Injection moulding shops need a take-out robot that stands on the press. It reaches into the open mould from above, takes out the mouldings and the runner, and sets them down separately beside the press. Today an operator opens the guard every shot, so cycle times drift and parts get scratched. Mouldings leave the mould upright and must be laid flat on a conveyor. The floor beside the press belongs to the conveyor and the mould trolley.

The press must never be told that the mould is clear while something still hangs in it, even if the control software fails. Shop fitters install and service the robot with ordinary tools and a hoist.

| Target or limit | Value |
|---|---|
| Volume | 400 a year |
| Production cost | €6,500 at most |
| Travel for mouldings: across the press, along it, down | 1,350, 500, 800 mm |
| Speed in the same order | 1.5, 1.5, 2.5 m/s |
| Travel for the runner: along the press, down | 150, 800 mm |
| Load | 3 kg with gripping tool, centred 80 mm off the tool face; runner 0.5 kg |
| Turning the mouldings | 90° within 0.5 s |
| Duty | a shot every 8 s, three shifts |
| Tool centre at its lowest | at least 450 mm below the platen's top |
| Clear height when raised, without tool | at least 180 mm above the platen's top |
| Space across the press, along it, above the platen | 2,300, 1,600, 1,700 mm |
| Mass | 200 kg at most |
| Platen | six M16 threads: two rows 84 mm apart, 80 mm pitch |
| Tool flange | ISO 9409-1-40-4-M6 |
| Supply | 220 V single phase, 2 kW; air, 5 to 7 bar |
| Press interface | EUROMAP 67 |

---

## What has to move, and what happens when it doesn't stop

A dive of 800 mm needs an arm over a metre long. I estimate 10 kg for it with its wrist, and 10.5 kg for the slide with its motor. With the 3 kg load, 23.5 kg moves along the press. The runner's arm and slide add 15.5 kg, and the carriage 37.5 kg, so the traverse moves about 75 kg.

Normal running is mild; the worst case is a runaway. At 1.5 m/s, 75 kg carries 84 J, and the motor's rotor 8 J; the motor's 750 N push adds 12 J over the damper's stroke. Stopped in 16 mm by a spring-like damper, that is 2 × 104 / 0.016 = 13 kN, 366 mm above the platen. With the dead weight of the overhang, the foot sees about 6 kN m.

## Layout: overhang everywhere

| Question | Chosen | Rejected, and why |
|---|---|---|
| Dive | single-stage arm, 1,506 mm above the platen when raised | telescopic arm: 1,700 mm doesn't call for it, and a second rail and belt would load the crosswise arm |
| Along the press | fixed arm, moving slides | arm that slides whole: 945 + 157 mm in front and 100 + 500 mm behind make 1,702 mm, over the limit |
| Traverse drive | toothed belt | ball screw: 20 mm lead needs 4,500 rpm, and a 20 mm screw 1.6 m long whirls near 1,800 |
| Beam support | column with a 560 mm gusset | plain column: with the carriage far out, the beam's own droop grows from 0.07 to 0.64 mm |
| Turning | air cylinder, rack and pinion | sixth servo: only two positions are needed, and cost decides |
| Controls | box on the beam's short end | floor cabinet: no floor is free |

The beam is a 150 × 75 × 6 mm steel tube. An aluminium extrusion would save mass, but 200 kg allows steel, and stock tube needs no die.

The runner gets its own slim arm on the same crosswise rails, behind the main one. The controller keeps the arms at least 170 mm apart, so the runner arm can move out only after the main arm has made room.

Rail lengths follow from travel. Vertically, 800 mm stroke, 10 mm overrun, 32 mm damper squeeze and 194.5 mm over the blocks make 1,036.5 mm; the rail is 1,050 mm.

## Five servo axes from one kit

All five use a 400 W servo, a 60 mm planetary reducer, a 30-tooth pulley (150 mm a turn) and a belt 25 mm wide. The ratio is 5:1, which gives 1.27 × 5 × 0.94 / 0.0239 = 250 N rated and 750 N peak. On the traverse, 5:1 would set 75 kg against 2.6 kg of reflected rotor; 8:1 raises that to 6.7 kg and the rated force to 400 N.

| Axis | Needs | Has, rated / peak |
|---|---|---|
| Traverse | 750 N for 9 m/s²; 217 N effective over 8 s | 400 / 750 N; near top speed about 240 N for long |
| Crosswise | 261 N at 10 m/s² | 250 / 750 N |
| Vertical | 128 N to hold, 284 N at 10 m/s² | 250 / 750 N |
| Runner crosswise | 181 N at 10 m/s² | 250 / 750 N |
| Runner vertical | 59 N to hold, 145 N at 10 m/s² | 250 / 750 N |
| Wrist | 8.2 N m, load and tool holder upright at 9 m/s² | 8.5 / 10 N m at 6 bar |
| Sprue jaw | 10 N of grip friction | 90 N of jaw force |

The reducer's output bearings take 2,400 N; I estimate 1,500 N from the two belt strands at most. With the arms far out, a traverse block carries about 1.8 kN at rest, against its 17.8 kN rating.

Only the vertical motors have brakes: 2 N m × 5 / 0.0239 = 420 N, three times the main arm with its load. If a belt breaks, 13 kg falls 0.8 m and brings about 105 J; the damper under the arm's top stop takes 130 J.

## A wrist that holds on its weak side

A 40 mm cylinder drives a rack on a pinion of 15 mm radius. Holding the tool upright uses the rod side: 686 N × 15 mm = 10.3 N m before friction. At 9 m/s² upward, the load asks 3 × 18.8 × 0.142 = 8.0 N m, and the tool holder adds 0.2. With friction that leaves little, so the controller keeps to 9 m/s² while the tool is upright. Two shock absorbers end the swings.

## Never "mould clear" by software alone

Steel flags behind the beam mark the mould zone and the outside stretch; a flag on each arm shows that it is up. Relay contacts pass the press's permission only while both arms are up or the carriage is outside. A single stuck switch could pass a false "clear", so two switches, 22 mm apart on the same flag, read each arm, and two more read the outside stretch. The first of each pair switches the permission's 24 V side and the second its 0 V side: their contacts lie in series, and a core that shorts to 24 V can't bridge both. If a pair disagrees for 0.5 s, the controller stops the robot. A safety controller reads stops and guards on two channels. On a stop the axes ramp down and the air vents; after 0.3 s, torque and brake supply drop.

## Making 400 a year

This volume pays for extrusion dies, but not for castings or press tools.

| Pieces | Material | Process, and what it asks |
|---|---|---|
| Pedestal, beam and its fittings | S235 | laser, saw, weld; 3 mm weld lands; rail seats and foot milled after welding |
| Covers, trays, control box | DC01, mostly 1.5 mm | laser and fold, some welded; painted |
| Switch flags | DC01, 3 mm | laser, folded where needed, zinc-plated |
| Three arms | 6063-T6 | extruded with 0.5 mm stock on the rail seats, then milled |
| Plates, drive brackets, belt ends, wrist body | 6061-T6 | milled, anodised |
| Idlers | 6061-T6 | turned |
| Rack, pinion shaft | C45 | turned, toothed, hardened, ground |
| Switchgear plate | 5052-H32 | laser, left bare for earthing |

Rails, drives, belts, dampers, chains, pneumatics and switchgear are bought.

## Five chains, and the way in for a spanner

The traverse chain lies in a tray behind the beam and carries eleven cables and one 8 mm air tube. Two more chains serve each arm; its lines run on down the hollow extrusion.

Assembly starts with the welded pedestal and beam, bolted and dowelled. Rails, belt and carriage follow, then the crosswise arm with its drives. Each vertical arm is built on the bench, with its blocks already on the rail when the slide plate is screwed to them. Wrist, chains, box and covers come last.

Three M12 eye bolts lift the robot; they come out before it runs. Platen bolts are reached through a hand hole in the pedestal.

## Check against the brief

| Target | Verdict |
|---|---|
| 400 a year | not shown: no casting or press tools, but the hours for eight a week are to be worked out |
| €6,500 | not costed, which must be done before release; the shared drive kit, stock tube and air wrist serve it |
| Travels | met: 1,350, 500, 800 mm; runner 150, 800 mm |
| Speeds | within the motors' range, at most 5,000 of 6,000 rpm; peak torque up there to be tested |
| Loads | within the servo axes' forces; wrist not shown: 8.2 of 8.5 N m at 6 bar and 9 m/s² rests on estimated friction, to be measured. If it is higher, gentler acceleration or a wider cylinder is needed; at 5 bar, up to about 6 m/s² |
| 90° in 0.5 s | to be tested; 0.4 s planned |
| 8 s, three shifts | four vertical strokes of 0.6 s and two traverses of 1.07 s leave about 3.5 s for the rest; cycle, life and the traverse motor's heat (217 of about 240 N) to be tested |
| Lowest tool centre | met: 519 mm below the platen's top, 450 asked |
| Clear height | met: 206 mm at the worst point of the wrist's swing, 180 asked |
| Space | met: about 2,010 × 1,386 × 1,506 mm of 2,300 × 1,600 × 1,700 |
| 200 kg | about 160 kg estimated; to be weighed |
| Platen, tool flange | met: six 17.5 mm holes, rows 84 mm apart, 80 mm pitch; four M6 on a 40 mm circle |
| Set down separately | met: the planned cycle lets the runner go 480 mm before the mouldings' place |
| Ordinary tools, hoist | hex keys, spanners, screwdrivers, circlip pliers and three eye bolts; a ratchet on the front platen bolts, 113 mm inside the hand hole, to be tried, and a front hole cut if it fails |
| 220 V, 2 kW; air | to be tested with axes overlapping |
| EUROMAP 67, mould clear | interface provided; one stuck switch can't pass a false "clear", as each arm and the carriage have two. "Never" is still missed: a moulding let go on a stop may catch in the mould while both arms read as up, and one that stays on the core is noticed by software alone. Both must be cured before release, the first by grippers that hold through a stop, the second by a hard-wired part check in the permission. The dummy plug named below is a third gap; interlocks to be tested |

Weak spots:

- Full traverse acceleration bends the extended crosswise arm sideways by about 1 mm (212 N on 843 mm), so it must settle before placing.
- Each 100 N of pull off the core bends the lowered arm by about 0.8 mm.
- The beam's 6 mm wall behind the end stops is still to be tested in a crash. Its stress under 13 kN has to be worked out first, and a backing plate added if it yields.
- The front platen bolts are awkward to reach.

Two I don't accept, and count as needs missed. With the robot switched off, the press needs a dummy plug, which reports a clear mould wherever the arms hang; a keyed lock must free that plug only with the carriage parked outside, and isn't in the model. And venting the air on a stop also ends the vacuum and frees the wrist, so a held moulding may drop or swing down. Before release, the vacuum, both grippers and the wrist must be made to hold through a stop. What has to be worked out is an air supply that outlasts the stop, while the wrist still can't be driven with the guard open. A check valve won't do for the ejector, which uses up trapped air at once, and the traverse chain has no lane left for a second tube. The model has nothing for this yet.

design.py (build123d, millimetres) builds the pieces and their assembly, and ends with product, the parts list, where each made piece names the folder of its shop programs. Its other words: bodies: what moves as one, the first standing still; joins: how the copies of a body hold; joints: a tree, each at 0 in the pose drawn; stops: copies that meet at the end of a range; loops: pins that close a linkage; couples: gears, screws, belts and cables; cables: drawn only; order: each copy with the way it comes from, and how far; show: about six seconds of the product at work; stands: false if it is held, hung or bolted down; mounted: what a wall, door or bench holds; yearly: how many are made in a year; spec: the ratings, loads, sizes and flows of such a product; drives: what moves each axis; tools: tool points with their payload; tolerances: datums, sizes and fits that matter, by piece. Part 1 of 5:

FILE: design.py
"""Five-servo top-entry take-out robot for injection moulding presses: 1350 traverse, 500 crosswise, 800 vertical, air wrist, and a runner arm."""

import math
from itertools import product as grid

from build123d import *


X, Y, Z = Vector(1, 0, 0), Vector(0, 1, 0), Vector(0, 0, 1)
CUT = Mode.SUBTRACT

# Travel from the pose as drawn. Each axis can overrun its working stroke before it touches a buffer,
# and its blocks are still on their rails when the buffer is squeezed flat. The two slides share rails; the controller keeps their arms 170 apart or more
OVERRUN, WRIST_RANGE = 5, (0, 90)
STROKES = {"traverse": (-1275, 75), "crosswise": (-500, 0), "vertical": (-640, 160), "runner crosswise": (-150, 0), "runner vertical": (-640, 160)}
RANGES = {axis: (low - OVERRUN, high + OVERRUN) for axis, (low, high) in STROKES.items()}

# Sheet, screws and bought parts
SKIN, BRACKET, FLAG_T = 1.5, 4, 3  # covers and trays; brackets, which take M4 threads; switch flags
THREAD_PITCH = {3: 0.5, 4: 0.7, 5: 0.8, 6: 1, 8: 1.25, 12: 1.75}  # ISO 261
CLEARANCE = {3: 3.4, 4: 4.5, 5: 5.5, 6: 6.6, 8: 9, 12: 13.5, 16: 17.5}  # ISO 273, medium
COUNTERBORE = {4: 7.5, 5: 10, 6: 11, 8: 15}
CAP_HEAD = {3: (5.5, 2.5), 4: (7, 3), 5: (8.5, 4), 6: (10, 5), 8: (13, 6), 12: (18, 10)}  # ISO 4762: head, key
BUTTON_HEAD = {4: (7.6, 2.2, 2.5), 5: (9.5, 2.75, 3)}  # ISO 7380: head, height, key
DRILL_POINT, LEAD_IN = 140, 0.5
DOWEL_D, DOWEL_L, DOWEL_SEAT = 8, 16, 7.98  # ISO 2338; the hole that keeps it is P7
CLINCH_HOLE, STANDOFF_D, STANDOFF_L = 5.4, 4.2, 12
PIN_D, PIN_L, PIN_SEAT = 4, 12, 3.98  # ISO 2338; a guide block's reference side is pushed against it
BUFFER_D, BUFFER_H, BUFFER_THREAD = 40, 35, 8
SMALL_BUFFER_D, SMALL_BUFFER_H, SMALL_BUFFER_THREAD = 28, 26, 6  # takes 46 J in 12 mm: the slide brings 37
LIFTING_THREAD = 12  # three eye bolts ISO 3266 carry the robot onto the press
SENSOR_HOLES, SENSOR_H, SENSOR_GAP, SENSOR_EYE = (0, 10), 10, 5, 32
PORT_THREAD = 9.73, 0.907  # G1/8
ELBOW_SIZES = {"Cylinder": (PORT_THREAD[0], 6, 13, 10.5, 12, 18.5), "Gripper": (5, 4, 8, 10.5, 12, 18.5), "Vacuum": (5, 4, 8, 12.8, 13, 21)}  # thread, its length, flats, body, axis, reach


class Guide:
    """ISO 12090 profile rail and its ball block."""

    PITCH = 60

    def __init__(self, rail, screw, block, holes):
        self.width, self.high, self.waist = rail
        self.screw, self.hole, self.head, self.sink = screw
        self.top, self.gap, self.block_w, self.block_l, self.steel_l = block
        self.along, self.across, self.deep = holes

    def stations(self, length, middle=0):
        count = int((length - 14) // self.PITCH) + 1
        return tuple(middle + self.PITCH * (k - (count - 1) / 2) for k in range(count))


GUIDE_20 = Guide((20, 17.5, 14.6), (5, 6, 9.5, 8.5), (30, 4.6, 44, 77.5, 50.5), (36, 32, 6))
GUIDE_15 = Guide((15, 15, 11), (4, 4.5, 7.5, 5.3), (28, 4.3, 34, 61.4, 39.4), (26, 26, 5))
LEDGE_W, LEDGE_H, SEAT_STOCK = 4, 3, 0.5  # each rail lies on a milled seat, against a milled ledge

# Belt drives, alike on the five axes: HTD 5M belt, 30-tooth pulley, planetary reducer, 60 mm servo flange
BELT_PITCH, BELT_W, BELT_BACK, BELT_TOOTH = 5, 25, 1.7, 2.1
PULLEY_TEETH, PULLEY_R, PULLEY_L, PULLEY_FLANGE_D = 30, 23.3, 30, 51
RATIO, TRAVERSE_RATIO = 5, 8  # the traverse moves 75 kg, which its motor feels as ten times its own inertia
FLANGE, PILOT_D, FLANGE_HOLES, SHAFT_D = 60, 50, (-24.75, 24.75), 14  # holes on a circle of 70
OUTPUT_D, OUTPUT_SHOULDER_D = 16, 20  # its bearings take 2400 N; the two strands pull 900 at rest and 1500 at most
REDUCER_L, SERVO_L, BRAKE_L, SERVO_FLANGE_T = 60, 105, 25, 8
DRIVE_T, PULLEY_Z = 12, 14  # from the reducer's flange: the wall that carries it, the shaft's shoulder
BELT_Z = PULLEY_Z + PULLEY_L / 2
KEY_W, KEY_L, KEY_SINK = 5, 25, 3  # DIN 6885
COLLAR_D, COLLAR_Z, COLLAR_SCREW_X = 36, -49, 11.5  # the reducer's input hub
IDLER_D, IDLER_L, IDLER_DROP = 40, 29, 52
IDLER_SPREAD = PULLEY_R + BELT_BACK + IDLER_D / 2
IDLER_BEARING, WRIST_BEARING = (12, 17.1, 28, 8), (17, 22.8, 35, 10)  # 6001, 6003: bore, inner ring, outside, width
IDLER_CLIP, WRIST_CLIP = (29.4, 1.2, 4.8, 2.9, 2, 5.4), (37, 1.5, 5.4, 3.4, 2.5, 6.8)  # DIN 472: groove, thickness, lug, width, hole, gap
IDLER_MID = BELT_Z - DRIVE_T
IDLER_SEAT, SLEEVE_SEAT = 27.98, 11.99  # the outer rings turn and are pressed in, N7; the inner ones slip on, g6
IDLER_SHOULDER_D, SLEEVE_COLLAR_D, SLEEVE_BORE, SLEEVE_SHORT, WASHER_T = 24, 16.5, 8.5, 0.3, 3
ANCHOR_L, ANCHOR_W, ANCHOR_T, ANCHOR_TEETH, CLAMP_T = 32, 42, 13, 6, 7
GROOVE_W, GROOVE_DEEP = 3, 2.4
ANCHOR_HOLES, DRAW_H, TAKE_UP, ENDS_APART = ((-10, 10), (-17.5, 17.5)), 5.3, 6, 35
PULLEY_LIFT = ANCHOR_T + BELT_BACK + IDLER_D / 2 + IDLER_DROP  # the pulley's axis over the anchors' seat

# Pedestal
FOOT_X, FOOT_W, FOOT_T, FOOT_HOLES = (-136, 140), 148, 19, ((-80, 0, 80), (-42, 42))  # holes for M16
PEDESTAL_H, PEDESTAL_W, PEDESTAL_T, TOP_T, WELD_LAND = 285, 142, 4, 14, 3
COLUMN_X, GUSSET_TIP, GUSSET_ROOT, GUSSET_ANGLE, GUSSET_R, BACK_LEAN = (-130, 135), -690, 82, 18, 30, 8
BEAM_BOLT_X, BEAM_BOLT_Y = (-640, -330, -110, 130), (-24, 24)

# Beam; its origin lies on its top, over the middle of the foot
BEAM_X, BEAM_W, BEAM_H, BEAM_WALL, BEAM_R, END_T = (-1365, 262), 150, 75, 6, 10, 8
BEAM = Pos(0, 0, PEDESTAL_H + BEAM_H)
PAD_Y, PAD_T, TRAVERSE_RAIL_L, TRAVERSE_RAIL_X, TRAVERSE_RAIL_Y = (-16, 14), 8, 1620, -550, (-52, 52)
TRAVERSE_BELT_Y, TRAVERSE_ANCHOR_X = -8, (-1345, 245)
LUG_T, LUG_W, LUG_Z, LUG_EYE_Y, LOCK_Y, TRAVERSE_BUFFER_Y, TRAVERSE_BUFFER_Z = 30, 70, (-65, 23), 88, 133, 105, 6  # behind the beam
CAP_X, CAP_R, CAP_PLAY = (-1400, -1338), 14, 1
TRAY_X, TRAY_W, TRAY_H, TRAY_BRACKET_X, TRAY_BRACKET_Z = (-1310, 150), 92, 40, (-1200, -560, 120), -55
FLAG_Z = -16  # the flags tell where the arms may go down, and are set to the press on their slots
MOULD_FLAG, OUTSIDE_FLAG = (50, 160, 25, (-40, 40), 65), (-880, 720, 70, (-280, 0, 280), 115)  # middle, length, reach, screws, slots

# Carriage; its origin lies on top of the plate
PLATE_X, PLATE_Y, PLATE_T, TRAVERSE_BLOCK_X = (-118, 160), (-102, 250), 18, (-20, 120)
CARRIAGE = BEAM * Pos(0, 0, PAD_T + GUIDE_20.top + PLATE_T)
TRAVERSE_DRIVE_X, DRIVE_HALF, DRIVE_FOOT_L = 50, 59, 34
RAM_X, RAM_Y, RAM_H, ZONE_SENSOR_Y, LIMIT_SENSOR_Y = (10, 90), (84, 144), 53, (94, 116, 138), 137  # the traverse's striker
HOOD_Z, HOOD_FRONT_R, HOOD_REAR_R, HOOD_PLAY = (-14, 289), 20, 45, 2
PANEL_X, PANEL_Y, PANEL_H, GAUGE_AT, GAUGE_W = 122, (-90, 150), 240, (15, 174), 30
IO_BOARD, RELAY_BOARD, BOARD_T, BOARD_R, BOARD_EDGE = (160, 90), (120, 80), 1.6, 3, 5

# Crosswise arm; its origin lies on the face that carries the rails, over the beam's middle
CROSS_W, CROSS_H, CROSS_Y, CROSS_WALLS = 45, 100, (-1070, 95), (5, 9, 14)  # walls: left, right, top and bottom
CROSS_RIB_H, CROSS_RIB_W, CROSS_RIB_R = 4, 30, 1.5  # inside the left wall; it takes the return block's threads
CROSS = CARRIAGE * Pos(-11, 0, CROSS_H / 2)
CROSS_RAIL_L, CROSS_RAIL_Y, CROSS_RAIL_Z = 940, -593, (-40, 40)
CROSS_PULLEY_X, CROSS_DRIVE_Y, RETURN_Y, CROSS_EYE_Y = -9, 140, -1100, -770
CROSS_DOWEL_X, CROSS_DOWEL_Y = -24.5, (-52, 52)
CROSS_BUFFER_X, CROSS_BUFFER_Z, UNDER_T, SLOT_WASHER = -20, 69, 22, (6.4, 12, 1.6)  # ISO 7089
BUFFER_LUG_L, BUFFER_LUG_H, STRIKER_L, STRIKER_X, STRIKER_Z = 43, 34, 40, -65, (58, 84)
TIP_Y, TIP_X, TIP_R, TIP_Z = -1132, 21, 20, (-75, 51)
CROSS_TRAY_X, CROSS_TRAY_Y, CROSS_TRAY_Z = -112, (-1100, -106), -77

# Slide; its origin lies on its back, level with the crosswise arm and in line with the vertical arm
ARM_Y, SLIDE_T, SLIDE_Z, SLIDE_KNEE, CROSS_BLOCK_Y, STRIKER_Y = -445, 12, (-84, 180), 62, (-65, 50), 66
SLIDE = CROSS * Pos(GUIDE_15.top, ARM_Y, 0)
VERTICAL_BLOCK_Z, VERTICAL_DRIVE_Z, VERTICAL_PLATE_T, VERTICAL_PLATE_FRONT = (28, 145), 94, 25, -152
STOP_X, STOP_Y, STOP_FOOT_T, STOP_EAR, VERTICAL_BUFFER_X, VERTICAL_BUFFER_Y = 77, (32, 76), 18, 24, 58, 56
COVER_X, COVER_Z, COVER_R = (38, 166), (-79, 191), 5

# Vertical arm; its origin lies in the middle of its lower end
ARM_W, ARM_D, ARM_L, ARM_Z, ARM_LIP, ARM_WALLS, ARM_CAP_T = 50, 60, 1060, -201, 9, (8, 4, 6, 8), 10  # walls: left, right, belt side, stop side
ARM = SLIDE * Pos(SLIDE_T + GUIDE_20.top + ARM_W / 2, 0, ARM_Z)
VERTICAL_RAIL_L, VERTICAL_RAIL_Z, VERTICAL_ANCHOR_Z = 1050, 528, (25, 1040)
HANGER_T, HANGER_TOP, ARM_STOP_W, ARM_STOP_D = 15, 45, 40, 44
ARM_STOP_Z = HANGER_TOP + ARM_STOP_W / 2, ARM_L - ARM_STOP_W / 2
ARM_FLAG_Y, ARM_FLAG_L, ARM_UP = (20, 72), 70, 142  # tells that the arm is up; its middle meets both switches at this travel

RUNNER_Y, RUNNER_BLOCK_Y, RUNNER_STRIKER_Y = -275, (-39, 100), (-33, 30)  # strikers: under and over the crosswise arm
RUNNER = CROSS * Pos(GUIDE_15.top, RUNNER_Y, 0)
RUNNER_W, RUNNER_LIP, RUNNER_WALLS, RUNNER_RAIL_Y, RUNNER_COVER_X, RUNNER_HOLE_Z = 40, 7, (7, 4, 6, 8), -4, 141.5, 945
RUNNER_ARM = RUNNER * Pos(SLIDE_T + GUIDE_15.top + RUNNER_W / 2, 0, ARM_Z)
RUNNER_PULLEY_X, RUNNER_DRIVE_Y, RUNNER_RETURN_Y, SHELF_Z = -72, -45, -505, CROSS_H / 2 + DRIVE_T
RETURN_BLOCK_X = RUNNER_PULLEY_X - 9
GRIPPER_H, JAW_L, JAW_T, JAW_STROKE, GRIPPER_TAB = 70, 45, 6, 15, 6

# Wrist; its origin is the pivot
WRIST = ARM * Pos(0, 0, -144)
BODY_W, BODY_R, BODY_TOP = 47, 48, 63
MODULE, PINION_TEETH, PINION_W, BACKLASH = 1.5, 20, 16, 0.1
RACK_D, RACK_Z, RACK_GAPS, RACK_STUD, RACK_RELIEF, RACK_PLAY = 16, (-7.6, 55.3), range(-1, 8), 12, 2.5, 0.06
PINION_R, TOOTH_PITCH = MODULE * PINION_TEETH / 2, math.pi * MODULE
RACK_Y = -PINION_R - RACK_D / 2 + MODULE
SHOULDER_D, SHOULDER_X, SHOULDER_R, TANG, FLAT_L, FLAT_R = 21, 10.4, 1, 10, 9.5, 0.5
SHAFT_SEAT, BODY_SEAT = 17.012, 34.98  # for the bearings: m5, N7
CYLINDER_BORE, CYLINDER_W, CYLINDER_L, CYLINDER_HOLES, CYLINDER_PORTS, ROD_L = 40, 54.5, 70, (-19, 19), (8.2, 61.8), 77  # ISO 21287, 40 x 25
TOOL_W, TOOL_Z, TOOL_T, TOOL_FACE, CHEEK_T = 66, (-42, 34), 10, 62, 9
ABSORBER_D, ABSORBER_PITCH, ABSORBER_L, UPRIGHT_STOP_Z, LOCK_NUT = 8, 1, 55, 26, (13, 4)  # they end both swings, and are set from behind
TOOL_CIRCLE, TOOL_PILOT, TOOL_PIN = 40, 25, 6  # ISO 9409-1-40-4-M6
HANGER_FOOT, HANGER_EAR, WRIST_COVER_Z, WRIST_COVER_BACK = 12, (37, 32), (45, 190), 4  # the cover stays behind the tool face
TOOL_AIR, JUNCTION_Z = {"Gripper": (0, 84), "Vacuum": (13, 100)}, 124

# Control box
BOX_W, BOX_Y, BOX_H, BOX_R, BOX_LIP, GASKET_T, BACK_T = 280, (-180, 170), 328, 6, 24, 2, 5
BOX = Pos(BEAM_X[1] + END_T, 0, 205)
BOX_MID, FOAM_T, SPACER_D = sum(BOX_Y) / 2, 3, 8  # spacers stop the door when its foam is squeezed by a third
MOUNT_X, EAR_T = SKIN + BACK_T, 2
SERVO_DRIVE_Y, SERVO_DRIVE_W, SERVO_DRIVE_EARS, CONTROLLER_Y, SUPPLY_Y, MODULE_Z, MODULE_H = -97, 110, (-40, 40), -12, 37, 218, 140
FILTER_AT, RESISTOR_AT, SMALL_MODULE_H, DIN_AT, DIN_L = (102, 151), (95, 105), 56, (-99, 72), 112
FAN_AT, FAN_W, FAN_T, FAN_HOLES = (190, 250), 80, 25, (-35.75, 35.75)
INLET_AT, INLET_W, INLET_CUT, INLET_T, INLET_HOLES = (-90, 90), 116, 92, 3, (-52, 52)  # air comes in low at the front, and crosses the drives to the fan
ENTRY_AT, ENTRY_PITCH, SOCKET_AT, SOCKET_CUT = (116, 72), 9, (190, 140), (76, 48)
PANEL_THREADS = {"stop": 22, "switch": 22, "pendant": 24, "gland": 20}


def at(origin, z=Z, x=None):
    """A place: its origin, and where its z and x point."""
    return Plane(origin=origin, x_dir=x, z_dir=z).location


def spot(frame, x=0, y=0, z=0):
    """A point of a frame, in the robot's coordinates."""
    return (frame * Pos(x, y, z)).position


def local(frame, place):
    """Where a place lies in a frame."""
    return (frame.inverse() * place).position


def around(middles, half):
    """The stations half a distance to either side of each middle."""
    return tuple(m + side * half for m in several(middles) for side in (-1, 1))


def several(value):
    return (value,) if isinstance(value, (int, float)) else value


class Chain:
    """A cable chain. It leaves its fixed end along x of its frame, and turns back toward z over a number of hinges."""

    CHEEK, BAR, PLAY, PIN_D, TAB_T, LIFT = 2.5, 3, 0.2, 8, 3, 1

    def __init__(self, axis, fixed, moving, frame, sense, pitch, high, width, before, hinges, after):
        self.axis, self.frame, self.sense, self.pitch, self.high, self.before, self.hinges = axis, frame, sense, pitch, high, before, hinges
        self.width, self.holes = width, around(0, 12 if width > 50 else 5)
        self.count = before + hinges - 1 + after
        self.bodies = [fixed, *(f"{axis} link {k}" for k in range(1, self.count - 1)), moving]
        self.floor = high / 2 + self.LIFT
        self.places, pin = [], Vector()
        for k in range(self.count):
            self.places.append(frame * Pos(pin) * Rot(0, -self.heading(k), 0))
            pin += X.rotate(Axis.Y, -self.heading(k)) * pitch
        self.fixed_seat, self.moving_seat = self.places[0] * Pos(2, 0, -self.floor), self.places[-1] * Pos(pitch - 2, 0, self.floor) * Rot(180, 0, 0)

    def heading(self, k, travel=0):
        """How far link k is turned. The bend rolls on by one link for two pitches of travel."""
        return min(max(k - self.before + 1 - self.sense * travel / 2 / self.pitch, 0), self.hinges) * 180 / self.hinges

    def bend(self, k, travel=0):
        return self.heading(k, travel) - self.heading(k - 1, travel)


TRAVERSE_CHAIN = Chain("traverse", "base", "carriage", at((-625, 196, 266.7), Z, -X), -1, pitch=40, high=26, width=78, before=3, hinges=6, after=17)
CROSSWISE_CHAIN = Chain("crosswise", "carriage", "slide", CROSS * at((-80, ARM_Y - 140, CROSS_TRAY_Z + SKIN + 18.5), Z, -Y), -1, pitch=48, high=35, width=56, before=5, hinges=7, after=9)
VERTICAL_CHAIN = Chain("vertical", "slide", "arm", SLIDE * at((129, VERTICAL_PLATE_FRONT + 14, 198), Y, Z), 1, pitch=36, high=26, width=56, before=11, hinges=6, after=4)
RUNNER_SHIFT = (ARM_D - RUNNER_W) / 2
RUNNER_REAR = -VERTICAL_PLATE_FRONT - RUNNER_SHIFT
RUNNER_CROSSWISE_CHAIN = Chain("runner crosswise", "carriage", "runner slide", CROSS * at((GUIDE_15.top + SLIDE_T + VERTICAL_PLATE_T / 2, -60, SHELF_Z + 11), Z, Y), 1, pitch=26, high=20, width=46, before=5, hinges=6, after=10)
RUNNER_VERTICAL_CHAIN = Chain("runner vertical", "runner slide", "runner arm", RUNNER * at((115, RUNNER_REAR - 11, 198), -Y, Z), 1, pitch=36, high=20, width=30, before=11, hinges=6, after=4)
CHAINS = TRAVERSE_CHAIN, CROSSWISE_CHAIN, VERTICAL_CHAIN, RUNNER_CROSSWISE_CHAIN, RUNNER_VERTICAL_CHAIN

# Both vertical axes share drive plate, stop block, arm stops and flag; the runner arm has them upside down
VERTICAL_PLATE_HALF = IDLER_SPREAD + IDLER_D / 2
RUNNER_DRIVE_Z = local(RUNNER, RUNNER_CROSSWISE_CHAIN.moving_seat).Z - VERTICAL_PLATE_HALF
STOP_Z = ARM_Z + ARM_STOP_Z[0] + ARM_STOP_W / 2 + RANGES["vertical"][1] + BUFFER_H, ARM_Z + ARM_STOP_Z[1] - ARM_STOP_W / 2 + RANGES["vertical"][0] - BUFFER_H
OVER = Rot(180, 0, 0)
DRIVE_SEATS = {"vertical": SLIDE, "runner vertical": RUNNER * Pos(0, -RUNNER_SHIFT, RUNNER_DRIVE_Z + VERTICAL_DRIVE_Z) * OVER}
STOP_SEATS = {"vertical": SLIDE, "runner vertical": RUNNER * Pos(0, RUNNER_SHIFT, sum(STOP_Z)) * OVER}
ARM_STOPS = {"vertical": [ARM * Pos(0, ARM_D / 2, z) for z in ARM_STOP_Z], "runner vertical": [RUNNER_ARM * Pos(0, -RUNNER_W / 2, z) * OVER for z in ARM_STOP_Z]}

# Each drive's frame lies on its reducer's flange, with z toward the pulley and y away from an open belt's straight run, or along a looped belt toward its return pulley
ON_DRIVE_PLATE = at((SLIDE_T + VERTICAL_PLATE_T - DRIVE_T, -ARM_D / 2 - PULLEY_LIFT, VERTICAL_DRIVE_Z), X, Z)
DRIVES = {
    "traverse": BEAM * at((TRAVERSE_DRIVE_X, TRAVERSE_BELT_Y + BELT_Z, PULLEY_LIFT), -Y, X),
    "crosswise": CROSS * at((CROSS_PULLEY_X, CROSS_DRIVE_Y, BELT_Z), -Z, X),
    "vertical": DRIVE_SEATS["vertical"] * ON_DRIVE_PLATE,
    "runner crosswise": CROSS * at((RUNNER_PULLEY_X, RUNNER_DRIVE_Y, SHELF_Z), -Z, X),
    "runner vertical": DRIVE_SEATS["runner vertical"] * ON_DRIVE_PLATE,
}
AXES, TRAVERSE_DRIVE = list(DRIVES), DRIVES["traverse"]
CARRIER = dict(zip(AXES, ("carriage", "carriage", "slide", "carriage", "runner slide")))
BELT_BODY = dict(zip(AXES, ("base", "slide", "arm", "runner slide", "runner arm")))
SERVOS = {axis: DRIVES[axis] * Pos(0, 0, -REDUCER_L) * Rot(0, 0, turn) for axis, turn in zip(AXES, (0, 180, 180, 180, 90))}
OPEN_AXES, LOOP_AXES = ("traverse", "vertical", "runner vertical"), ("crosswise", "runner crosswise")
IDLERS = [DRIVES[axis] * Pos(x, -IDLER_DROP, DRIVE_T) for axis in OPEN_AXES for x in (-IDLER_SPREAD, IDLER_SPREAD)]
RUNNER_BELT_Z = SHELF_Z - BELT_Z
RETURN_PULLEYS = [CROSS * Pos(CROSS_PULLEY_X, RETURN_Y, -IDLER_MID), CROSS * Pos(RUNNER_PULLEY_X, RUNNER_RETURN_Y, RUNNER_BELT_Z - IDLER_MID)]
ROLLERS, ROLLER_AXES = [*IDLERS, *RETURN_PULLEYS], [*(axis for axis in OPEN_AXES for _ in range(2)), *LOOP_AXES]

# Belt ends, the tensioner and then the anchor, stand on their seats with x along the belt and away from the draw screw
VERTICAL_BELT_X, RUNNER_BELT_X = (local(arm, DRIVES[axis]).X + BELT_Z for axis, arm in zip(DRIVE_SEATS, (ARM, RUNNER_ARM)))
RUNNER_CLAMP_X, RUNNER_CLAMP_Y = RUNNER_PULLEY_X - PULLEY_R + ANCHOR_T, RUNNER_Y + RUNNER_STRIKER_Y[1]
ENDS = {
    "traverse": [BEAM * Pos(x, TRAVERSE_BELT_Y, 0) for x in TRAVERSE_ANCHOR_X],
    "vertical": [ARM * at((VERTICAL_BELT_X, -ARM_D / 2, z), -Y, -Z) for z in VERTICAL_ANCHOR_Z[::-1]],
    "runner vertical": [RUNNER_ARM * at((RUNNER_BELT_X, RUNNER_W / 2, z), Y, -Z) for z in VERTICAL_ANCHOR_Z[::-1]],
    "runner crosswise": [CROSS * at((RUNNER_CLAMP_X, y, RUNNER_BELT_Z), -X, -Y) for y in around(RUNNER_CLAMP_Y, ENDS_APART / 2)],
}
COMB = CROSS * at((CROSS_PULLEY_X + PULLEY_R - ANCHOR_T, ARM_Y, 0), X, Y)
BRIDGE_T = GUIDE_15.top - CROSS_PULLEY_X - PULLEY_R

# Stops: each buffer stands where its axis's overrun ends. The runner slide carries the one that lies between the slides
STRIKERS = [SLIDE * Pos(0, STRIKER_Y, 0), RUNNER * Pos(0, RUNNER_STRIKER_Y[0], 0), RUNNER * Pos(0, RUNNER_STRIKER_Y[1], 0) * OVER]
STRIKER_REACH = STRIKER_L / 2 + SMALL_BUFFER_H
STOP_LUGS = [BEAM * Pos(x + travel + side * (BUFFER_H + LUG_T / 2), 0, 0) for x, travel, side in zip(RAM_X, RANGES["traverse"], (-1, 1))]
BUFFER_LUGS = [
    CROSS * at((CROSS_BUFFER_X, ARM_Y + STRIKER_Y + RANGES["crosswise"][0] - STRIKER_REACH, -CROSS_H / 2), -Z, X),
    CROSS * at((CROSS_BUFFER_X, RUNNER_Y + RUNNER_STRIKER_Y[0] + OVERRUN + STRIKER_REACH, -CROSS_H / 2), -Z, -X),
    CROSS * at((CROSS_BUFFER_X, RUNNER_Y + RUNNER_STRIKER_Y[1] + RANGES["runner crosswise"][0] - STRIKER_REACH, CROSS_H / 2), Z, -X),
]
BUFFERS = [
    *(lug * at((side * LUG_T / 2, TRAVERSE_BUFFER_Y, TRAVERSE_BUFFER_Z), X * side) for lug, side in zip(STOP_LUGS, (1, -1))),
    *(seat * at((VERTICAL_BUFFER_X, VERTICAL_BUFFER_Y, z), way) for seat in STOP_SEATS.values() for z, way in zip(STOP_Z, (-Z, Z))),
]
SMALL_BUFFERS = [*(lug * at((0, 0, CROSS_BUFFER_Z - CROSS_H / 2), -Y) for lug in BUFFER_LUGS), STRIKERS[1] * at((CROSS_BUFFER_X - GUIDE_15.top, -STRIKER_L / 2, -CROSS_BUFFER_Z), -Y)]

# Switches: the zone switch sees both flags and the two outside switches only the long one; the limit switches see the stop lugs.
# Whatever lets the press close is read twice, so that one stuck switch can't pass a false "clear"
SENSORS = {
    **{name: CARRIAGE * at((sum(RAM_X) / 2 - SENSOR_EYE, y, -PLATE_T - RAM_H), -Z, X) for name, y in zip(("zone", "outside", "outside_2"), ZONE_SENSOR_Y)},
    **{name: CARRIAGE * at((x + side * 8, LIMIT_SENSOR_Y, -PLATE_T), -Z, X * side) for name, x, side in zip(("far_limit", "near_limit"), RAM_X, (-1, 1))},
    **{name: seat * at((STOP_X, STOP_Y[0] + 12, STOP_Z[1] - 11), X, -Z) for name, seat in zip(("vertical", "runner_up"), STOP_SEATS.values())},
    **{name: seat * at((STOP_X, STOP_Y[0] + 34, STOP_Z[1] - 11), X, -Z) for name, seat in zip(("vertical_2", "runner_up_2"), STOP_SEATS.values())},
    "crosswise": CROSS * at((-37, RUNNER_Y + RUNNER_BLOCK_Y[1] + 12, -CROSS_H / 2), -Z, X),
}
SENSOR_BODIES = dict.fromkeys(SENSORS, "carriage") | {"vertical": "slide", "vertical_2": "slide", "runner_up": "runner slide", "runner_up_2": "runner slide"}
ARM_FLAGS = {axis: seat * Pos(STOP_X + SENSOR_H + SENSOR_GAP, 0, STOP_Z[1] - 11 - SENSOR_EYE + ARM_UP * side) for (axis, seat), side in zip(STOP_SEATS.items(), (-1, 1))}
FLAG_SPACER = local(RUNNER_ARM, ARM_FLAGS["runner vertical"]).X - RUNNER_W / 2
BEAM_DOWELS = [Pos(x, 0, PEDESTAL_H - 10) for x in (BEAM_BOLT_X[0], BEAM_BOLT_X[-1])]
CROSS_DOWELS = [CROSS * Pos(CROSS_DOWEL_X, y, -CROSS_H / 2 - DOWEL_L / 2) for y in CROSS_DOWEL_Y]
PINS = [slide * at((SLIDE_T - PIN_L / 2, y + (guide.block_w + PIN_D) / 2, z), X) for slide, y, guide in ((SLIDE, 0, GUIDE_20), (RUNNER, RUNNER_RAIL_Y, GUIDE_15)) for z in VERTICAL_BLOCK_Z]

# Places of the smaller pieces
TRAY_BRACKETS = [BEAM * Pos(x, BEAM_W / 2, TRAY_BRACKET_Z) for x in TRAY_BRACKET_X]
FLAGS = [BEAM * Pos(flag[0], BEAM_W / 2, FLAG_Z) for flag in (MOULD_FLAG, OUTSIDE_FLAG)]
REGULATOR, DUMP_VALVE = (at((x, PEDESTAL_W / 2, 215), Y, -X) for x in (-200, -290))
MANIFOLD, EJECTOR = CARRIAGE * at((PANEL_X, 87, 215), -X, -Y), CARRIAGE * at((PANEL_X, -65, 222), -X, -Y)
GAUGE = CARRIAGE * at((PANEL_X + BRACKET, *GAUGE_AT), X, Y)
IO_PLACE = CARRIAGE * at((PANEL_X + STANDOFF_L, 10, 62), X, Y)
RELAY_PLACE = BOX * at((SKIN + STANDOFF_L, 103, 240), X, Z)
CYLINDER = WRIST * at((0, RACK_Y, BODY_TOP + CYLINDER_L), -Z, X)
ELBOWS = {
    "Cylinder": [CYLINDER * at((-CYLINDER_W / 2, 0, z), -X, -Y) for z in CYLINDER_PORTS],
    **{use: [WRIST * at((x, ARM_D / 2, z), -Y, Z), WRIST * at((-TOOL_W / 2, (ARM_D + HANGER_T) / 2, z), -X, -Y)] for use, (x, z) in TOOL_AIR.items()},
}
JUNCTION = WRIST * at((7 - TOOL_W / 2, ARM_D / 2, JUNCTION_Z), -Y, X)
CHEEK_X = (TOOL_W - CHEEK_T) / 2
ABSORBERS = [WRIST * at((-CHEEK_X, -TANG / 2, UPRIGHT_STOP_Z), Y), WRIST * at((CHEEK_X, (ARM_D + HANGER_T) / 2, -TANG / 2), Z)]  # from the nose
LOCK_NUTS = [ABSORBERS[0] * Pos(0, 0, TANG / 2 + ARM_D / 2 + HANGER_T), ABSORBERS[1] * at((0, 0, TANG / 2 + HANGER_FOOT), -Z, X)]


def on_back_plate(y, z, upright=True):
    return BOX * at((MOUNT_X, y, z), X, Y if upright else Z)


def board_holes(size):
    return [around(0, side / 2 - BOARD_EDGE) for side in size]


MODULES = [*(on_back_plate(y, MODULE_Z) for y in (SERVO_DRIVE_Y, CONTROLLER_Y, SUPPLY_Y)), on_back_plate(*FILTER_AT, False), on_back_plate(*RESISTOR_AT, False)]
DIN_RAIL, PLATE_EARTHS = on_back_plate(*DIN_AT), [on_back_plate(y, 72, False) for y in (0, 20, -20)]  # from the cord, to the shell, to the door
SHELL_EARTH, DOOR_EARTH = BOX * at((110, BOX_Y[1] - SKIN, 50), -Y, X), BOX * at((BOX_W + GASKET_T, 100, 50), -X, -Y)  # on spots left bare
FAN, INLET = BOX * at((FAN_AT[0], BOX_Y[1] - SKIN, FAN_AT[1]), -Y, X), BOX * at((BOX_W + GASKET_T + SKIN, *INLET_AT), X, Y)
ENTRY, PRESS_SOCKET = BOX * at((0, *ENTRY_AT), -X, Y), BOX * at((SOCKET_AT[0], BOX_Y[1], SOCKET_AT[1]), Y, X)
PANEL = {name: BOX * at((x, BOX_Y[1], z), Y, X) for name, x, z in (("stop", 95, 275), ("switch", 95, 220), ("pendant", 60, 60))} | {"gland": BOX * at((0, 0, 40), -X, Y)}
STANDOFFS = [board * Pos(x, y, -STANDOFF_L) for board, size in ((IO_PLACE, IO_BOARD), (RELAY_PLACE, RELAY_BOARD)) for x, y in grid(*board_holes(size))]


class Screws:
    """A set of like screws. Their heads bear at each x, y, z of each frame, and they point along way.

    Those that turn, are set by hand or have button heads on thin sheet go in with thread lock."""

    sets = []

    def __init__(self, size, body, frames, x, y, z, way=-Z, head="Cap", lock=False):
        self.d, self.length = map(int, size[1:].split("x"))
        self.piece, self.head, self.size, self.body = f"{head} screw {size}" + ", thread lock" * (lock or head == "Button"), head, size, body
        frames = frames if isinstance(frames, list) else [frames]
        self.places = [frame * at(point, -way) for frame in frames for point in grid(*map(several, (x, y, z)))]
        first = len(Screws.seats(self.piece))
        self.copies = [f"{self.piece}-{first + k + 1}" for k in range(len(self.places))]
        Screws.sets.append(self)

    @staticmethod
    def seats(piece):
        return [place for screws in Screws.sets if screws.piece == piece for place in screws.places]


BEAM_BOLTS = Screws("M12x20", "base", BEAM, BEAM_BOLT_X, BEAM_BOLT_Y, BEAM_WALL - BEAM_H)
TRAVERSE_RAIL_SCREWS = Screws("M5x16", "base", BEAM, GUIDE_20.stations(TRAVERSE_RAIL_L, TRAVERSE_RAIL_X), TRAVERSE_RAIL_Y, PAD_T + GUIDE_20.high - GUIDE_20.sink)
CAP_SCREWS = Screws("M4x8", "base", BEAM, CAP_X[1] - 8, -BEAM_W / 2 - SKIN, (-55, -20), Y, "Button")
TRAY_SCREWS = Screws("M6x10", "base", TRAY_BRACKETS, (-15, 15), BRACKET, 0, -Y)
FLAG_SCREWS = [Screws("M4x8", "base", place, flag[3], FLAG_T, 0, -Y, "Button") for place, flag in zip(FLAGS, (MOULD_FLAG, OUTSIDE_FLAG))]
REGULATOR_SCREWS = Screws("M4x8", "base", [REGULATOR, DUMP_VALVE], (-20, 20), 24, BRACKET, -Z, "Button")
CLAMP_SCREWS, ANCHOR_SCREWS = ({axis: Screws(size, BELT_BODY[axis], ends[k], *ANCHOR_HOLES, ANCHOR_T + CLAMP_T) for axis, ends in ENDS.items()} for k, size in enumerate(("M4x16", "M4x25")))
HOLD_DOWN_SCREWS = {axis: Screws("M4x25", BELT_BODY[axis], ends[0], 0, ANCHOR_HOLES[1], ANCHOR_T + CLAMP_T) for axis, ends in ENDS.items()}
DRAW_SCREWS = {
    axis: Screws(size, BELT_BODY[axis], ENDS[axis][0], -back, 0, DRAW_H, X, lock=True)
    for axis, size, back in (
        ("traverse", "M6x30", TRAVERSE_ANCHOR_X[0] - BEAM_X[0] + END_T),
        *((axis, "M6x30", ARM_L + ARM_CAP_T - VERTICAL_ANCHOR_Z[1]) for axis in DRIVE_SEATS),
        ("runner crosswise", "M6x50", ENDS_APART + ANCHOR_L / 2),
    )
}

TRAVERSE_BLOCK_SCREWS = Screws("M5x16", "carriage", CARRIAGE, around(TRAVERSE_BLOCK_X, GUIDE_20.along / 2), around(TRAVERSE_RAIL_Y, GUIDE_20.across / 2), -7)
RAM_SCREWS = Screws("M8x25", "carriage", CARRIAGE, (RAM_X[0] + 12, RAM_X[1] - 12), (95, 121), -9)
DRIVE_FOOT_SCREWS = Screws("M6x25", "carriage", CARRIAGE, around(TRAVERSE_DRIVE_X, 41), (32, 47), DRIVE_T)
PANEL_SCREWS = Screws("M5x12", "carriage", CARRIAGE, PANEL_X + 21, (-52, 0, 100), BRACKET)
MANIFOLD_SCREWS = Screws("M4x8", "carriage", MANIFOLD, (-53, 53), 0, 4)
EJECTOR_SCREWS = Screws("M4x8", "carriage", EJECTOR, (-15, 15), 0, 4)
GAUGE_SCREWS = Screws("M3x10", "carriage", GAUGE, (-10, 10), 0, -BRACKET, Z)
BOARD_SCREWS = [Screws("M3x10", body, board, *board_holes(size), BOARD_T) for body, board, size in (("carriage", IO_PLACE, IO_BOARD), ("base", RELAY_PLACE, RELAY_BOARD))]
HOOD_SCREWS = [Screws("M4x10", "carriage", CARRIAGE, PLATE_X[1] + SKIN, (-80, 110, 231), -7, -X, "Button"), Screws("M4x10", "carriage", CARRIAGE, (35, 125), PLATE_Y[1] + SKIN, -7, -Y, "Button")]
SENSOR_SCREWS = {name: Screws("M3x16", SENSOR_BODIES[name], place, SENSOR_HOLES, 0, SENSOR_H) for name, place in SENSORS.items()}

CROSS_BOLTS = Screws("M8x25", "carriage", CROSS, (-33, -16), (-86, 86), -CROSS_H / 2 - 9.5, Z)
CROSS_RAIL_SCREWS = Screws("M4x20", "carriage", CROSS, GUIDE_15.high - GUIDE_15.sink, GUIDE_15.stations(CROSS_RAIL_L, CROSS_RAIL_Y), CROSS_RAIL_Z, -X)
CROSS_DRIVE_SCREWS = Screws("M6x25", "carriage", CROSS, (-33, -16), (30, 80), CROSS_H / 2 + DRIVE_T)
SHELF_SCREWS = Screws("M6x20", "carriage", CROSS, (-31, -15), around(RUNNER_DRIVE_Y, 25), SHELF_Z - 6.5)
RETURN_SCREWS = Screws("M6x35", "carriage", CROSS, -24, (CROSS_Y[0] + 13, CROSS_Y[0] + 35), -CROSS_H / 2 - UNDER_T - SLOT_WASHER[2], Z)
RETURN_BLOCK_SCREWS = Screws("M6x45", "carriage", CROSS, RETURN_BLOCK_X, around(RUNNER_RETURN_Y, 26), (-7, 8), X)
JACK_SCREW = Screws("M6x25", "carriage", CROSS, -28, CROSS_Y[0] - 25, -45, Y, lock=True)
LUG_SCREWS = Screws("M6x45", "carriage", BUFFER_LUGS, 0, (23, 35), BUFFER_LUG_H)
CROSS_TRAY_SCREWS = Screws("M5x8", "carriage", CROSS, -CROSS_W - SKIN, range(-1020, -149, 290), -31, X, "Button")
TIP_SCREWS = Screws("M4x8", "carriage", CROSS, -CROSS_W - SKIN, CROSS_Y[0] + 15, (-8, 28), X, "Button")

CROSS_BLOCK_SCREWS, RUNNER_BLOCK_SCREWS = (
    Screws("M4x10", body, slide, 6.5, around(ys, GUIDE_15.along / 2), around(CROSS_RAIL_Z, GUIDE_15.across / 2), -X) for body, slide, ys in (("slide", SLIDE, CROSS_BLOCK_Y), ("runner slide", RUNNER, RUNNER_BLOCK_Y))
)
VERTICAL_BLOCK_SCREWS = {
    "vertical": Screws("M5x12", "slide", SLIDE, SLIDE_T - 6.8, around(0, GUIDE_20.across / 2), around(VERTICAL_BLOCK_Z, GUIDE_20.along / 2), X),
    "runner vertical": Screws("M4x10", "runner slide", RUNNER, SLIDE_T - 5.7, around(RUNNER_RAIL_Y, GUIDE_15.across / 2), around(VERTICAL_BLOCK_Z, GUIDE_15.along / 2), X),
}
BRIDGE_CLAMP_SCREWS = Screws("M4x16", "slide", [COMB * Pos(y, 0, 0) for y in around(0, ENDS_APART / 2)], *ANCHOR_HOLES, ANCHOR_T + CLAMP_T)
BRIDGE_SCREWS = Screws("M5x16", "slide", SLIDE, 6, (-39, 39), 0, -X)  # with these two out, the slide runs off the belt's clamp
STRIKER_SCREWS = [Screws("M6x20", body, places, 5.5, (-10, 10), -sum(STRIKER_Z) / 2, -X) for body, places in (("slide", STRIKERS[:1]), ("runner slide", STRIKERS[1:]))]
BELT_BRACKET_SCREWS = Screws("M6x12", "runner slide", STRIKERS[2], (-54, -28), (-12, 12), -STRIKER_Z[1] - BRACKET, Z)
VERTICAL_PLATE_SCREWS = {axis: Screws("M6x25", CARRIER[axis], seat, SLIDE_T + 14, (-72, -42), around(VERTICAL_DRIVE_Z, 14), -X) for axis, seat in DRIVE_SEATS.items()}
STOP_SCREWS = {axis: Screws("M8x30", CARRIER[axis], seat, 0, around(sum(STOP_Y) / 2, 11), (STOP_Z[0] - STOP_EAR / 2, STOP_Z[1] + STOP_EAR / 2), X) for axis, seat in STOP_SEATS.items()}
SUPPORT_SCREWS = {axis: Screws("M5x12", CARRIER[axis], seat, SLIDE_T + VERTICAL_PLATE_T / 2, VERTICAL_PLATE_FRONT - BRACKET, around(VERTICAL_DRIVE_Z, 50), Y) for axis, seat in DRIVE_SEATS.items()}
CHAIN_BRACKET_SCREWS = Screws("M5x12", "slide", SLIDE, -BRACKET, (40, 60), 105, X)
COVER_FRONT_SCREWS = Screws("M4x8", "slide", SLIDE, 150, VERTICAL_PLATE_FRONT - BRACKET - SKIN, (45, 175), Y, "Button")
COVER_REAR_SCREWS = Screws("M4x10", "slide", SLIDE, VERTICAL_BUFFER_X, STOP_Y[1] + SKIN, (100, 123), -Y, "Button")
RUNNER_COVER_SCREWS = Screws("M4x8", "runner slide", RUNNER, 90, RUNNER_REAR + BRACKET + SKIN, (45, 145), -Y, "Button")

VERTICAL_RAIL_SCREWS = {
    "vertical": Screws("M5x16", "arm", ARM, -ARM_W / 2 - GUIDE_20.high + GUIDE_20.sink, 0, GUIDE_20.stations(VERTICAL_RAIL_L, VERTICAL_RAIL_Z), X),
    "runner vertical": Screws("M4x16", "runner arm", RUNNER_ARM, -RUNNER_W / 2 - GUIDE_15.high + GUIDE_15.sink, RUNNER_RAIL_Y, GUIDE_15.stations(VERTICAL_RAIL_L, VERTICAL_RAIL_Z), X),
}
ARM_CAP_SCREWS = {
    "vertical": Screws("M5x20", "arm", [ARM * Pos(x, y, 0) for x, y in ((-20.5, -25.5), (-20.5, 25.5), (20.5, 25.5))], 0, 0, ARM_L + ARM_CAP_T),
    "runner vertical": Screws("M4x20", "runner arm", [RUNNER_ARM * Pos(x, y, 0) for x, y in ((-16.5, 16), (-16.5, -16), (16.5, -16))], 0, 0, ARM_L + ARM_CAP_T),
}
ARM_STOP_SCREWS = {axis: [Screws("M6x25", BELT_BODY[axis], place, (-10, 10), 16, (-10, 10), -Y) for place in places] for axis, places in ARM_STOPS.items()}
CLIP_SCREWS = Screws("M5x8", "arm", ARM, 5.5, -ARM_D / 2, range(155, 956, 80), Y, "Button")  # they fill the threads for the tool's hose clips
ARM_BRACKET_SCREWS = {
    "vertical": Screws("M4x10", "arm", ARM, ARM_W / 2 + BRACKET, 26, (640, 665), -X, "Button"),
    "runner vertical": Screws("M4x10", "runner arm", RUNNER_ARM, RUNNER_W / 2 + BRACKET, -16, (640, 665), -X, "Button"),
}
ARM_FLAG_SCREWS = {axis: Screws(size, BELT_BODY[axis], place, FLAG_T, 26, (-20, 20), -X, "Button") for (axis, place), size in zip(ARM_FLAGS.items(), ("M4x10", "M4x25"))}
GRIPPER_SCREWS = Screws("M5x16", "runner arm", RUNNER_ARM, (-8, 8), -RUNNER_W / 2 - GRIPPER_TAB, (12, 32), Y)
HANGER_SCREWS = Screws("M6x20", "arm", ARM, (-10, 10), ARM_D / 2 + 8.5, (10, 34), -Y)
BODY_SCREWS = Screws("M6x20", "arm", WRIST, (-12, 12), ARM_D / 2 + 8.5, (24, 50), -Y)
JUNCTION_SCREWS = Screws("M3x16", "arm", JUNCTION, 0, (-11, 11), SENSOR_H)
CYLINDER_SCREWS = Screws("M5x80", "arm", CYLINDER, CYLINDER_HOLES, CYLINDER_HOLES, 0, Z)
WRIST_COVER_SCREWS = Screws("M4x10", "arm", WRIST, TOOL_W / 2 + SKIN, ARM_D / 2 + HANGER_T / 2, (75, 166), -X, "Button")
TOOL_SCREWS = Screws("M5x20", "wrist", WRIST, around(0, CHEEK_X), TANG / 2, 0, -Y, lock=True)

REDUCER_SCREWS = {axis: Screws("M5x16", CARRIER[axis], frame, FLANGE_HOLES, FLANGE_HOLES, DRIVE_T - 5.5) for axis, frame in DRIVES.items()}
SERVO_SCREWS = {axis: Screws("M5x16", CARRIER[axis], frame, FLANGE_HOLES, FLANGE_HOLES, -SERVO_FLANGE_T, Z) for axis, frame in SERVOS.items()}
COLLAR_SCREWS = {axis: Screws("M4x12", f"{axis} rotor", frame, COLLAR_SCREW_X, 5, COLLAR_Z, -Y) for axis, frame in DRIVES.items()}
PULLEY_SCREWS = {axis: Screws("M5x16", f"{axis} pulley", frame, 0, 0, PULLEY_Z + PULLEY_L + 2, lock=True) for axis, frame in DRIVES.items()}
ROLLER_SCREWS = [Screws("M8x40", CARRIER[axis], place, 0, 0, IDLER_MID + IDLER_BEARING[3] + WASHER_T, lock=True) for axis, place in zip(ROLLER_AXES, ROLLERS)]
FIXED_END_SCREWS = [Screws(size, c.bodies[0], c.fixed_seat, 0, c.holes, c.TAB_T, -Z, "Button") for c, size in zip(CHAINS, ("M4x10", "M4x10", "M4x8", "M4x10", "M4x8"))]
MOVING_END_SCREWS = [Screws(size, c.bodies[-1], c.moving_seat, 0, c.holes, c.TAB_T, -Z, "Button") for c, size in zip(CHAINS, ("M4x12", "M4x8", "M4x8", "M4x10", "M4x8"))]

BOX_BOLTS = Screws("M8x16", "base", BOX, MOUNT_X, (-35, 35), (95, 125), -X)
MODULE_SCREWS = Screws("M4x6", "base", [*(MODULES[0] * Pos(x, 0, 0) for x in SERVO_DRIVE_EARS), *MODULES[1:3]], 0, around(0, MODULE_H / 2 + 6), EAR_T)
SMALL_MODULE_SCREWS = Screws("M4x6", "base", MODULES[3:], 0, around(0, SMALL_MODULE_H / 2 + 6), EAR_T)
EARTH_SCREWS = Screws("M4x6", "base", PLATE_EARTHS, 0, 0, SKIN)
SHELL_EARTH_SCREW, DOOR_EARTH_SCREW = (Screws("M4x8", "base", place, 0, 0, -SKIN, Z) for place in (SHELL_EARTH, DOOR_EARTH))
DIN_SCREWS = Screws("M4x6", "base", DIN_RAIL, (-40, 40), 0, SKIN)
FAN_SCREWS = Screws("M4x35", "base", FAN, FAN_HOLES, FAN_HOLES, -SKIN, Z)
INLET_SCREWS = Screws("M4x10", "base", INLET, INLET_HOLES, INLET_HOLES, INLET_T)
ENTRY_SCREWS = Screws("M4x16", "base", ENTRY, (-39, 39), 0, 8)
SOCKET_SCREWS = Screws("M4x10", "base", PRESS_SOCKET, (-46, 46), (-21, 21), 4)
DOOR_HOLES = [*grid((BOX_Y[0] + 14, BOX_Y[1] - 14), (40, BOX_H / 2, BOX_H - 40)), (BOX_MID, 14), (BOX_MID, BOX_H - 14)]  # six in the shell, one in floor and roof
DOOR_SCREWS = Screws("M4x10", "base", [BOX * Pos(0, y, z) for y, z in DOOR_HOLES], BOX_W + GASKET_T + SKIN, 0, 0, -X)

# Screws that take a nut, and the grip between head and nut
CHAIN_FLOOR = local(CARRIAGE, TRAVERSE_CHAIN.moving_seat).Z
BOLTED = [
    (FIXED_END_SCREWS[0], Chain.TAB_T + SKIN),
    (FIXED_END_SCREWS[1], Chain.TAB_T + SKIN),
    (MOVING_END_SCREWS[0], Chain.TAB_T + PLATE_T + CHAIN_FLOOR),
    (FAN_SCREWS, SKIN + FAN_T),
    (INLET_SCREWS, INLET_T + SKIN),
    (ENTRY_SCREWS, 8 + SKIN),
    (SOCKET_SCREWS, 4 + SKIN),
    (SHELL_EARTH_SCREW, 2 * SKIN),
    (DOOR_EARTH_SCREW, 2 * SKIN),
]
NUTS = [(screws, place * at((0, 0, -grip), -Z)) for screws, grip in BOLTED for place in screws.places]
CLINCH_NUTS = [place * at((0, 0, -2 * SKIN - GASKET_T), -Z) for place in DOOR_SCREWS.places]


# ---------------------------------------------------------------- features


def outline(*corners):
    """A sketch through corners (u, v), or (u, v, radius) where they are rounded."""
    with BuildSketch() as sketch:
        Polygon(*(corner[:2] for corner in corners), align=None)
        for u, v, radius in (corner for corner in corners if len(corner) > 2):
            fillet(sketch.vertices().sort_by_distance((u, v))[0], radius)
    return sketch.sketch


def window(u, v, radius=0):
    """A rectangle that spans u and v."""
    return outline(*((a, b, radius)[: 3 if radius else 2] for a, b in ((u[0], v[0]), (u[1], v[0]), (u[1], v[1]), (u[0], v[1]))))


def slots(us, vs, length, width, angle=0):
    with BuildSketch() as sketch:
        with Locations(*grid(several(us), several(vs))):
            SlotOverall(length, width, rotation=angle)
    return sketch.sketch


def folded(thickness, *corners):
    """The section of a bent sheet, which lies to the left of the corners. A third number is a bend's inner radius."""
    points = [Vector(*corner[:2]) for corner in corners]
    lefts = [Z.cross((b - a).normalized()) for a, b in zip(points, points[1:])]
    near, far = [corners[0]], [tuple(points[0] + lefts[0] * thickness)[:2]]
    for corner, point, a, b in zip(corners[1:-1], points[1:], lefts, lefts[1:]):
        radius, turns_left = corner[2] if len(corner) > 2 else thickness, a.cross(b).Z > 0
        mitre = point + (a + b) * (thickness / (1 + a.dot(b)))
        near.append((point.X, point.Y, radius + thickness * turns_left))
        far.append((mitre.X, mitre.Y, radius + thickness * (not turns_left)))
    return outline(*near, corners[-1], tuple(points[-1] + lefts[-1] * thickness)[:2], *far[::-1])

def pull(sketch, axis, span, mode=Mode.ADD):
    """Extrudes a sketch over a span along x (it lies in y, z), y (in x, z) or z (in x, y)."""
    plane, way = {"x": (Plane.YZ, X), "y": (Plane.XZ, Y), "z": (Plane.XY, Z)}[axis]
    extrude(Pos(way * span[0]) * (plane * sketch), amount=span[1] - span[0], dir=way, mode=mode)


def block(x, y, z, mode=Mode.ADD):
    with Locations((sum(x) / 2, sum(y) / 2, sum(z) / 2)):
        Box(x[1] - x[0], y[1] - y[0], z[1] - z[0], mode=mode)


def rod(d, span, places=(Location(),), mode=Mode.ADD):
    """A cylinder over a span of each place's z."""
    with Locations(*(place * Pos(0, 0, sum(span) / 2) for place in places)):
        Cylinder(d / 2, span[1] - span[0], mode=mode)


def bore(d, span, places=(Location(),)):
    rod(d, span, places, CUT)


def points(x, y, z=0, way=Z):
    return [at(point, way) for point in grid(*map(several, (x, y, z)))]


def within(frame, places):
    return [frame.inverse() * place for place in getattr(places, "places", places)]


def drill(d, depth, places):
    """Blind holes from each place along its -z, which end in the drill's point."""
    bore(d, (-depth, 0), places)
    point = d / 2 / math.tan(math.radians(DRILL_POINT / 2))
    with Locations(*(place * Pos(0, 0, -depth - point / 2) for place in places)):
        Cone(0, d / 2, point, mode=CUT)


def lead_in(d, places):
    """Chamfers the mouth of a bore that goes in along each place's -z."""
    with Locations(*(place * Pos(0, 0, -LEAD_IN / 2) for place in places)):
        Cone(d / 2, d / 2 + LEAD_IN, LEAD_IN, mode=CUT)


def tap(d, depth, places):
    """Blind threads, with the core hole three pitches deeper."""
    drill(round(d - THREAD_PITCH[d], 1), depth + 3 * THREAD_PITCH[d], places)
    bore(d, (-depth, 0), places)


def clear(screws, frame, sink=0):
    """Clearance holes for a set of screws in the piece at frame, counterbored by sink."""
    bore(CLEARANCE[screws.d], (-screws.length, 0), within(frame, screws))
    if sink:
        bore(COUNTERBORE[screws.d], (0, sink), within(frame, screws))


def thread(screws, frame, through=0):
    """The threads for a set of screws in the piece at frame: blind, or right through a wall that ends so far past their tips."""
    if through:
        bore(screws.d, (-screws.length - through, 0), within(frame, screws))
    else:
        tap(screws.d, screws.length + 2 * THREAD_PITCH[screws.d], within(frame, screws))


def turned(*corners, mode=Mode.ADD):
    """Revolves corners (radius, z) about z."""
    revolve(Plane.XZ * outline(*corners), Axis.Z, mode=mode)


# ---------------------------------------------------------------- pedestal: a weldment

ORIGIN = Location()
GUSSET_SLOPE, BACK_SLOPE = math.tan(math.radians(GUSSET_ANGLE)), math.tan(math.radians(BACK_LEAN))
UNDER_TOP, INSIDE = PEDESTAL_H - TOP_T, PEDESTAL_W / 2 - PEDESTAL_T
BACK_PLACE = Pos(COLUMN_X[1] - WELD_LAND, 0, FOOT_T) * Rot(0, BACK_LEAN, 0)


def make_foot():
    with BuildPart() as foot:
        pull(window(FOOT_X, around(0, FOOT_W / 2), 5), "z", (0, FOOT_T))
        bore(CLEARANCE[16], (0, FOOT_T), points(*FOOT_HOLES))
    return foot.part


def pedestal_side():
    left, right = COLUMN_X
    tip = GUSSET_ROOT + (left - GUSSET_TIP) * GUSSET_SLOPE
    return outline((right, FOOT_T), (right + (UNDER_TOP - FOOT_T) * BACK_SLOPE, UNDER_TOP), (GUSSET_TIP, UNDER_TOP), (GUSSET_TIP, tip), (left, GUSSET_ROOT, GUSSET_R), (left, FOOT_T))


def make_pedestal_front():
    with BuildPart() as side:
        pull(pedestal_side(), "y", (-PEDESTAL_W / 2, -INSIDE))
    return side.part


def make_pedestal_rear():
    with BuildPart() as side:
        pull(pedestal_side(), "y", (INSIDE, PEDESTAL_W / 2))
        pull(window((-100, 105), (45, 190), 25), "y", (INSIDE, PEDESTAL_W / 2), CUT)  # hand hole for the platen bolts
        thread(REGULATOR_SCREWS, ORIGIN, through=1)
    return side.part


def make_pedestal_web():
    x, tip = COLUMN_X[0] + WELD_LAND, GUSSET_TIP + 10
    root = GUSSET_ROOT + WELD_LAND * (1 - GUSSET_SLOPE)
    with BuildPart() as web:
        pull(folded(PEDESTAL_T, (tip, root + (x - tip) * GUSSET_SLOPE), (x, root, GUSSET_R + WELD_LAND), (x, FOOT_T)), "y", (-INSIDE, INSIDE))
    return web.part


def make_pedestal_back():
    lean = math.radians(BACK_LEAN)
    with BuildPart() as back:
        block((-PEDESTAL_T, 0), (-INSIDE, INSIDE), (0, (UNDER_TOP - FOOT_T - PEDESTAL_T * math.sin(lean)) / math.cos(lean)))
    return back.part


def make_pedestal_top():
    span = (UNDER_TOP, PEDESTAL_H)
    with BuildPart() as top:
        pull(window((GUSSET_TIP, 176), around(0, FOOT_W / 2), 3), "z", span)
        for a, b in zip(BEAM_BOLT_X, BEAM_BOLT_X[1:]):
            pull(window((a + 35, b - 35), (-45, 45), 20), "z", span, CUT)
        thread(BEAM_BOLTS, ORIGIN, through=1)
        bore(DOWEL_SEAT, (-TOP_T, DOWEL_L), BEAM_DOWELS)
    return top.part


# ---------------------------------------------------------------- beam

PADS = [BEAM * at((TRAVERSE_RAIL_X, y, 0), Z, way) for y, way in zip(TRAVERSE_RAIL_Y, (-X, X))]
BEAM_END, BOX_FLANGE = BEAM * Pos(BEAM_X[0], 0, 0), BEAM * Pos(BEAM_X[1], 0, 0)
BEAM_CAP = BEAM * Pos(CAP_X[0], 0, 0)
TRAY = TRAVERSE_CHAIN.fixed_seat * Rot(0, 0, 180) * Pos(0, 0, -SKIN)


def make_beam():
    with BuildPart() as beam:
        pull(window(around(0, BEAM_W / 2), (-BEAM_H, 0), BEAM_R), "x", BEAM_X)
        pull(window(around(0, BEAM_W / 2 - BEAM_WALL), (BEAM_WALL - BEAM_H, -BEAM_WALL), BEAM_R - BEAM_WALL), "x", BEAM_X, CUT)
        clear(BEAM_BOLTS, BEAM)
        bore(22, (-BEAM_WALL, 0), points(BEAM_BOLT_X, BEAM_BOLT_Y))  # the bolts go in through these
        bore(DOWEL_D, (0, DOWEL_L), within(BEAM, BEAM_DOWELS))
        bore(10, (-BEAM_WALL, 0), [Pos(dowel.position.X, 0, 0) for dowel in BEAM_DOWELS])  # a reamer reaches the dowel holes
        for screws in (CAP_SCREWS, TRAY_SCREWS, *FLAG_SCREWS, ANCHOR_SCREWS["traverse"], HOLD_DOWN_SCREWS["traverse"]):
            thread(screws, BEAM, through=2)
    return beam.part


def make_rail_pad():
    """Its ledge lies toward the beam's middle."""
    (inner, outer), rail, top = PAD_Y, -GUIDE_20.width / 2, PAD_T + LEDGE_H
    with BuildPart() as pad:
        pull(outline((inner, 0), (outer, 0), (outer, PAD_T), (rail, PAD_T), (rail, top), (inner, top)), "x", around(0, TRAVERSE_RAIL_L / 2))
        bore(GUIDE_20.screw, (0, PAD_T), points(GUIDE_20.stations(TRAVERSE_RAIL_L), 0))
    return pad.part
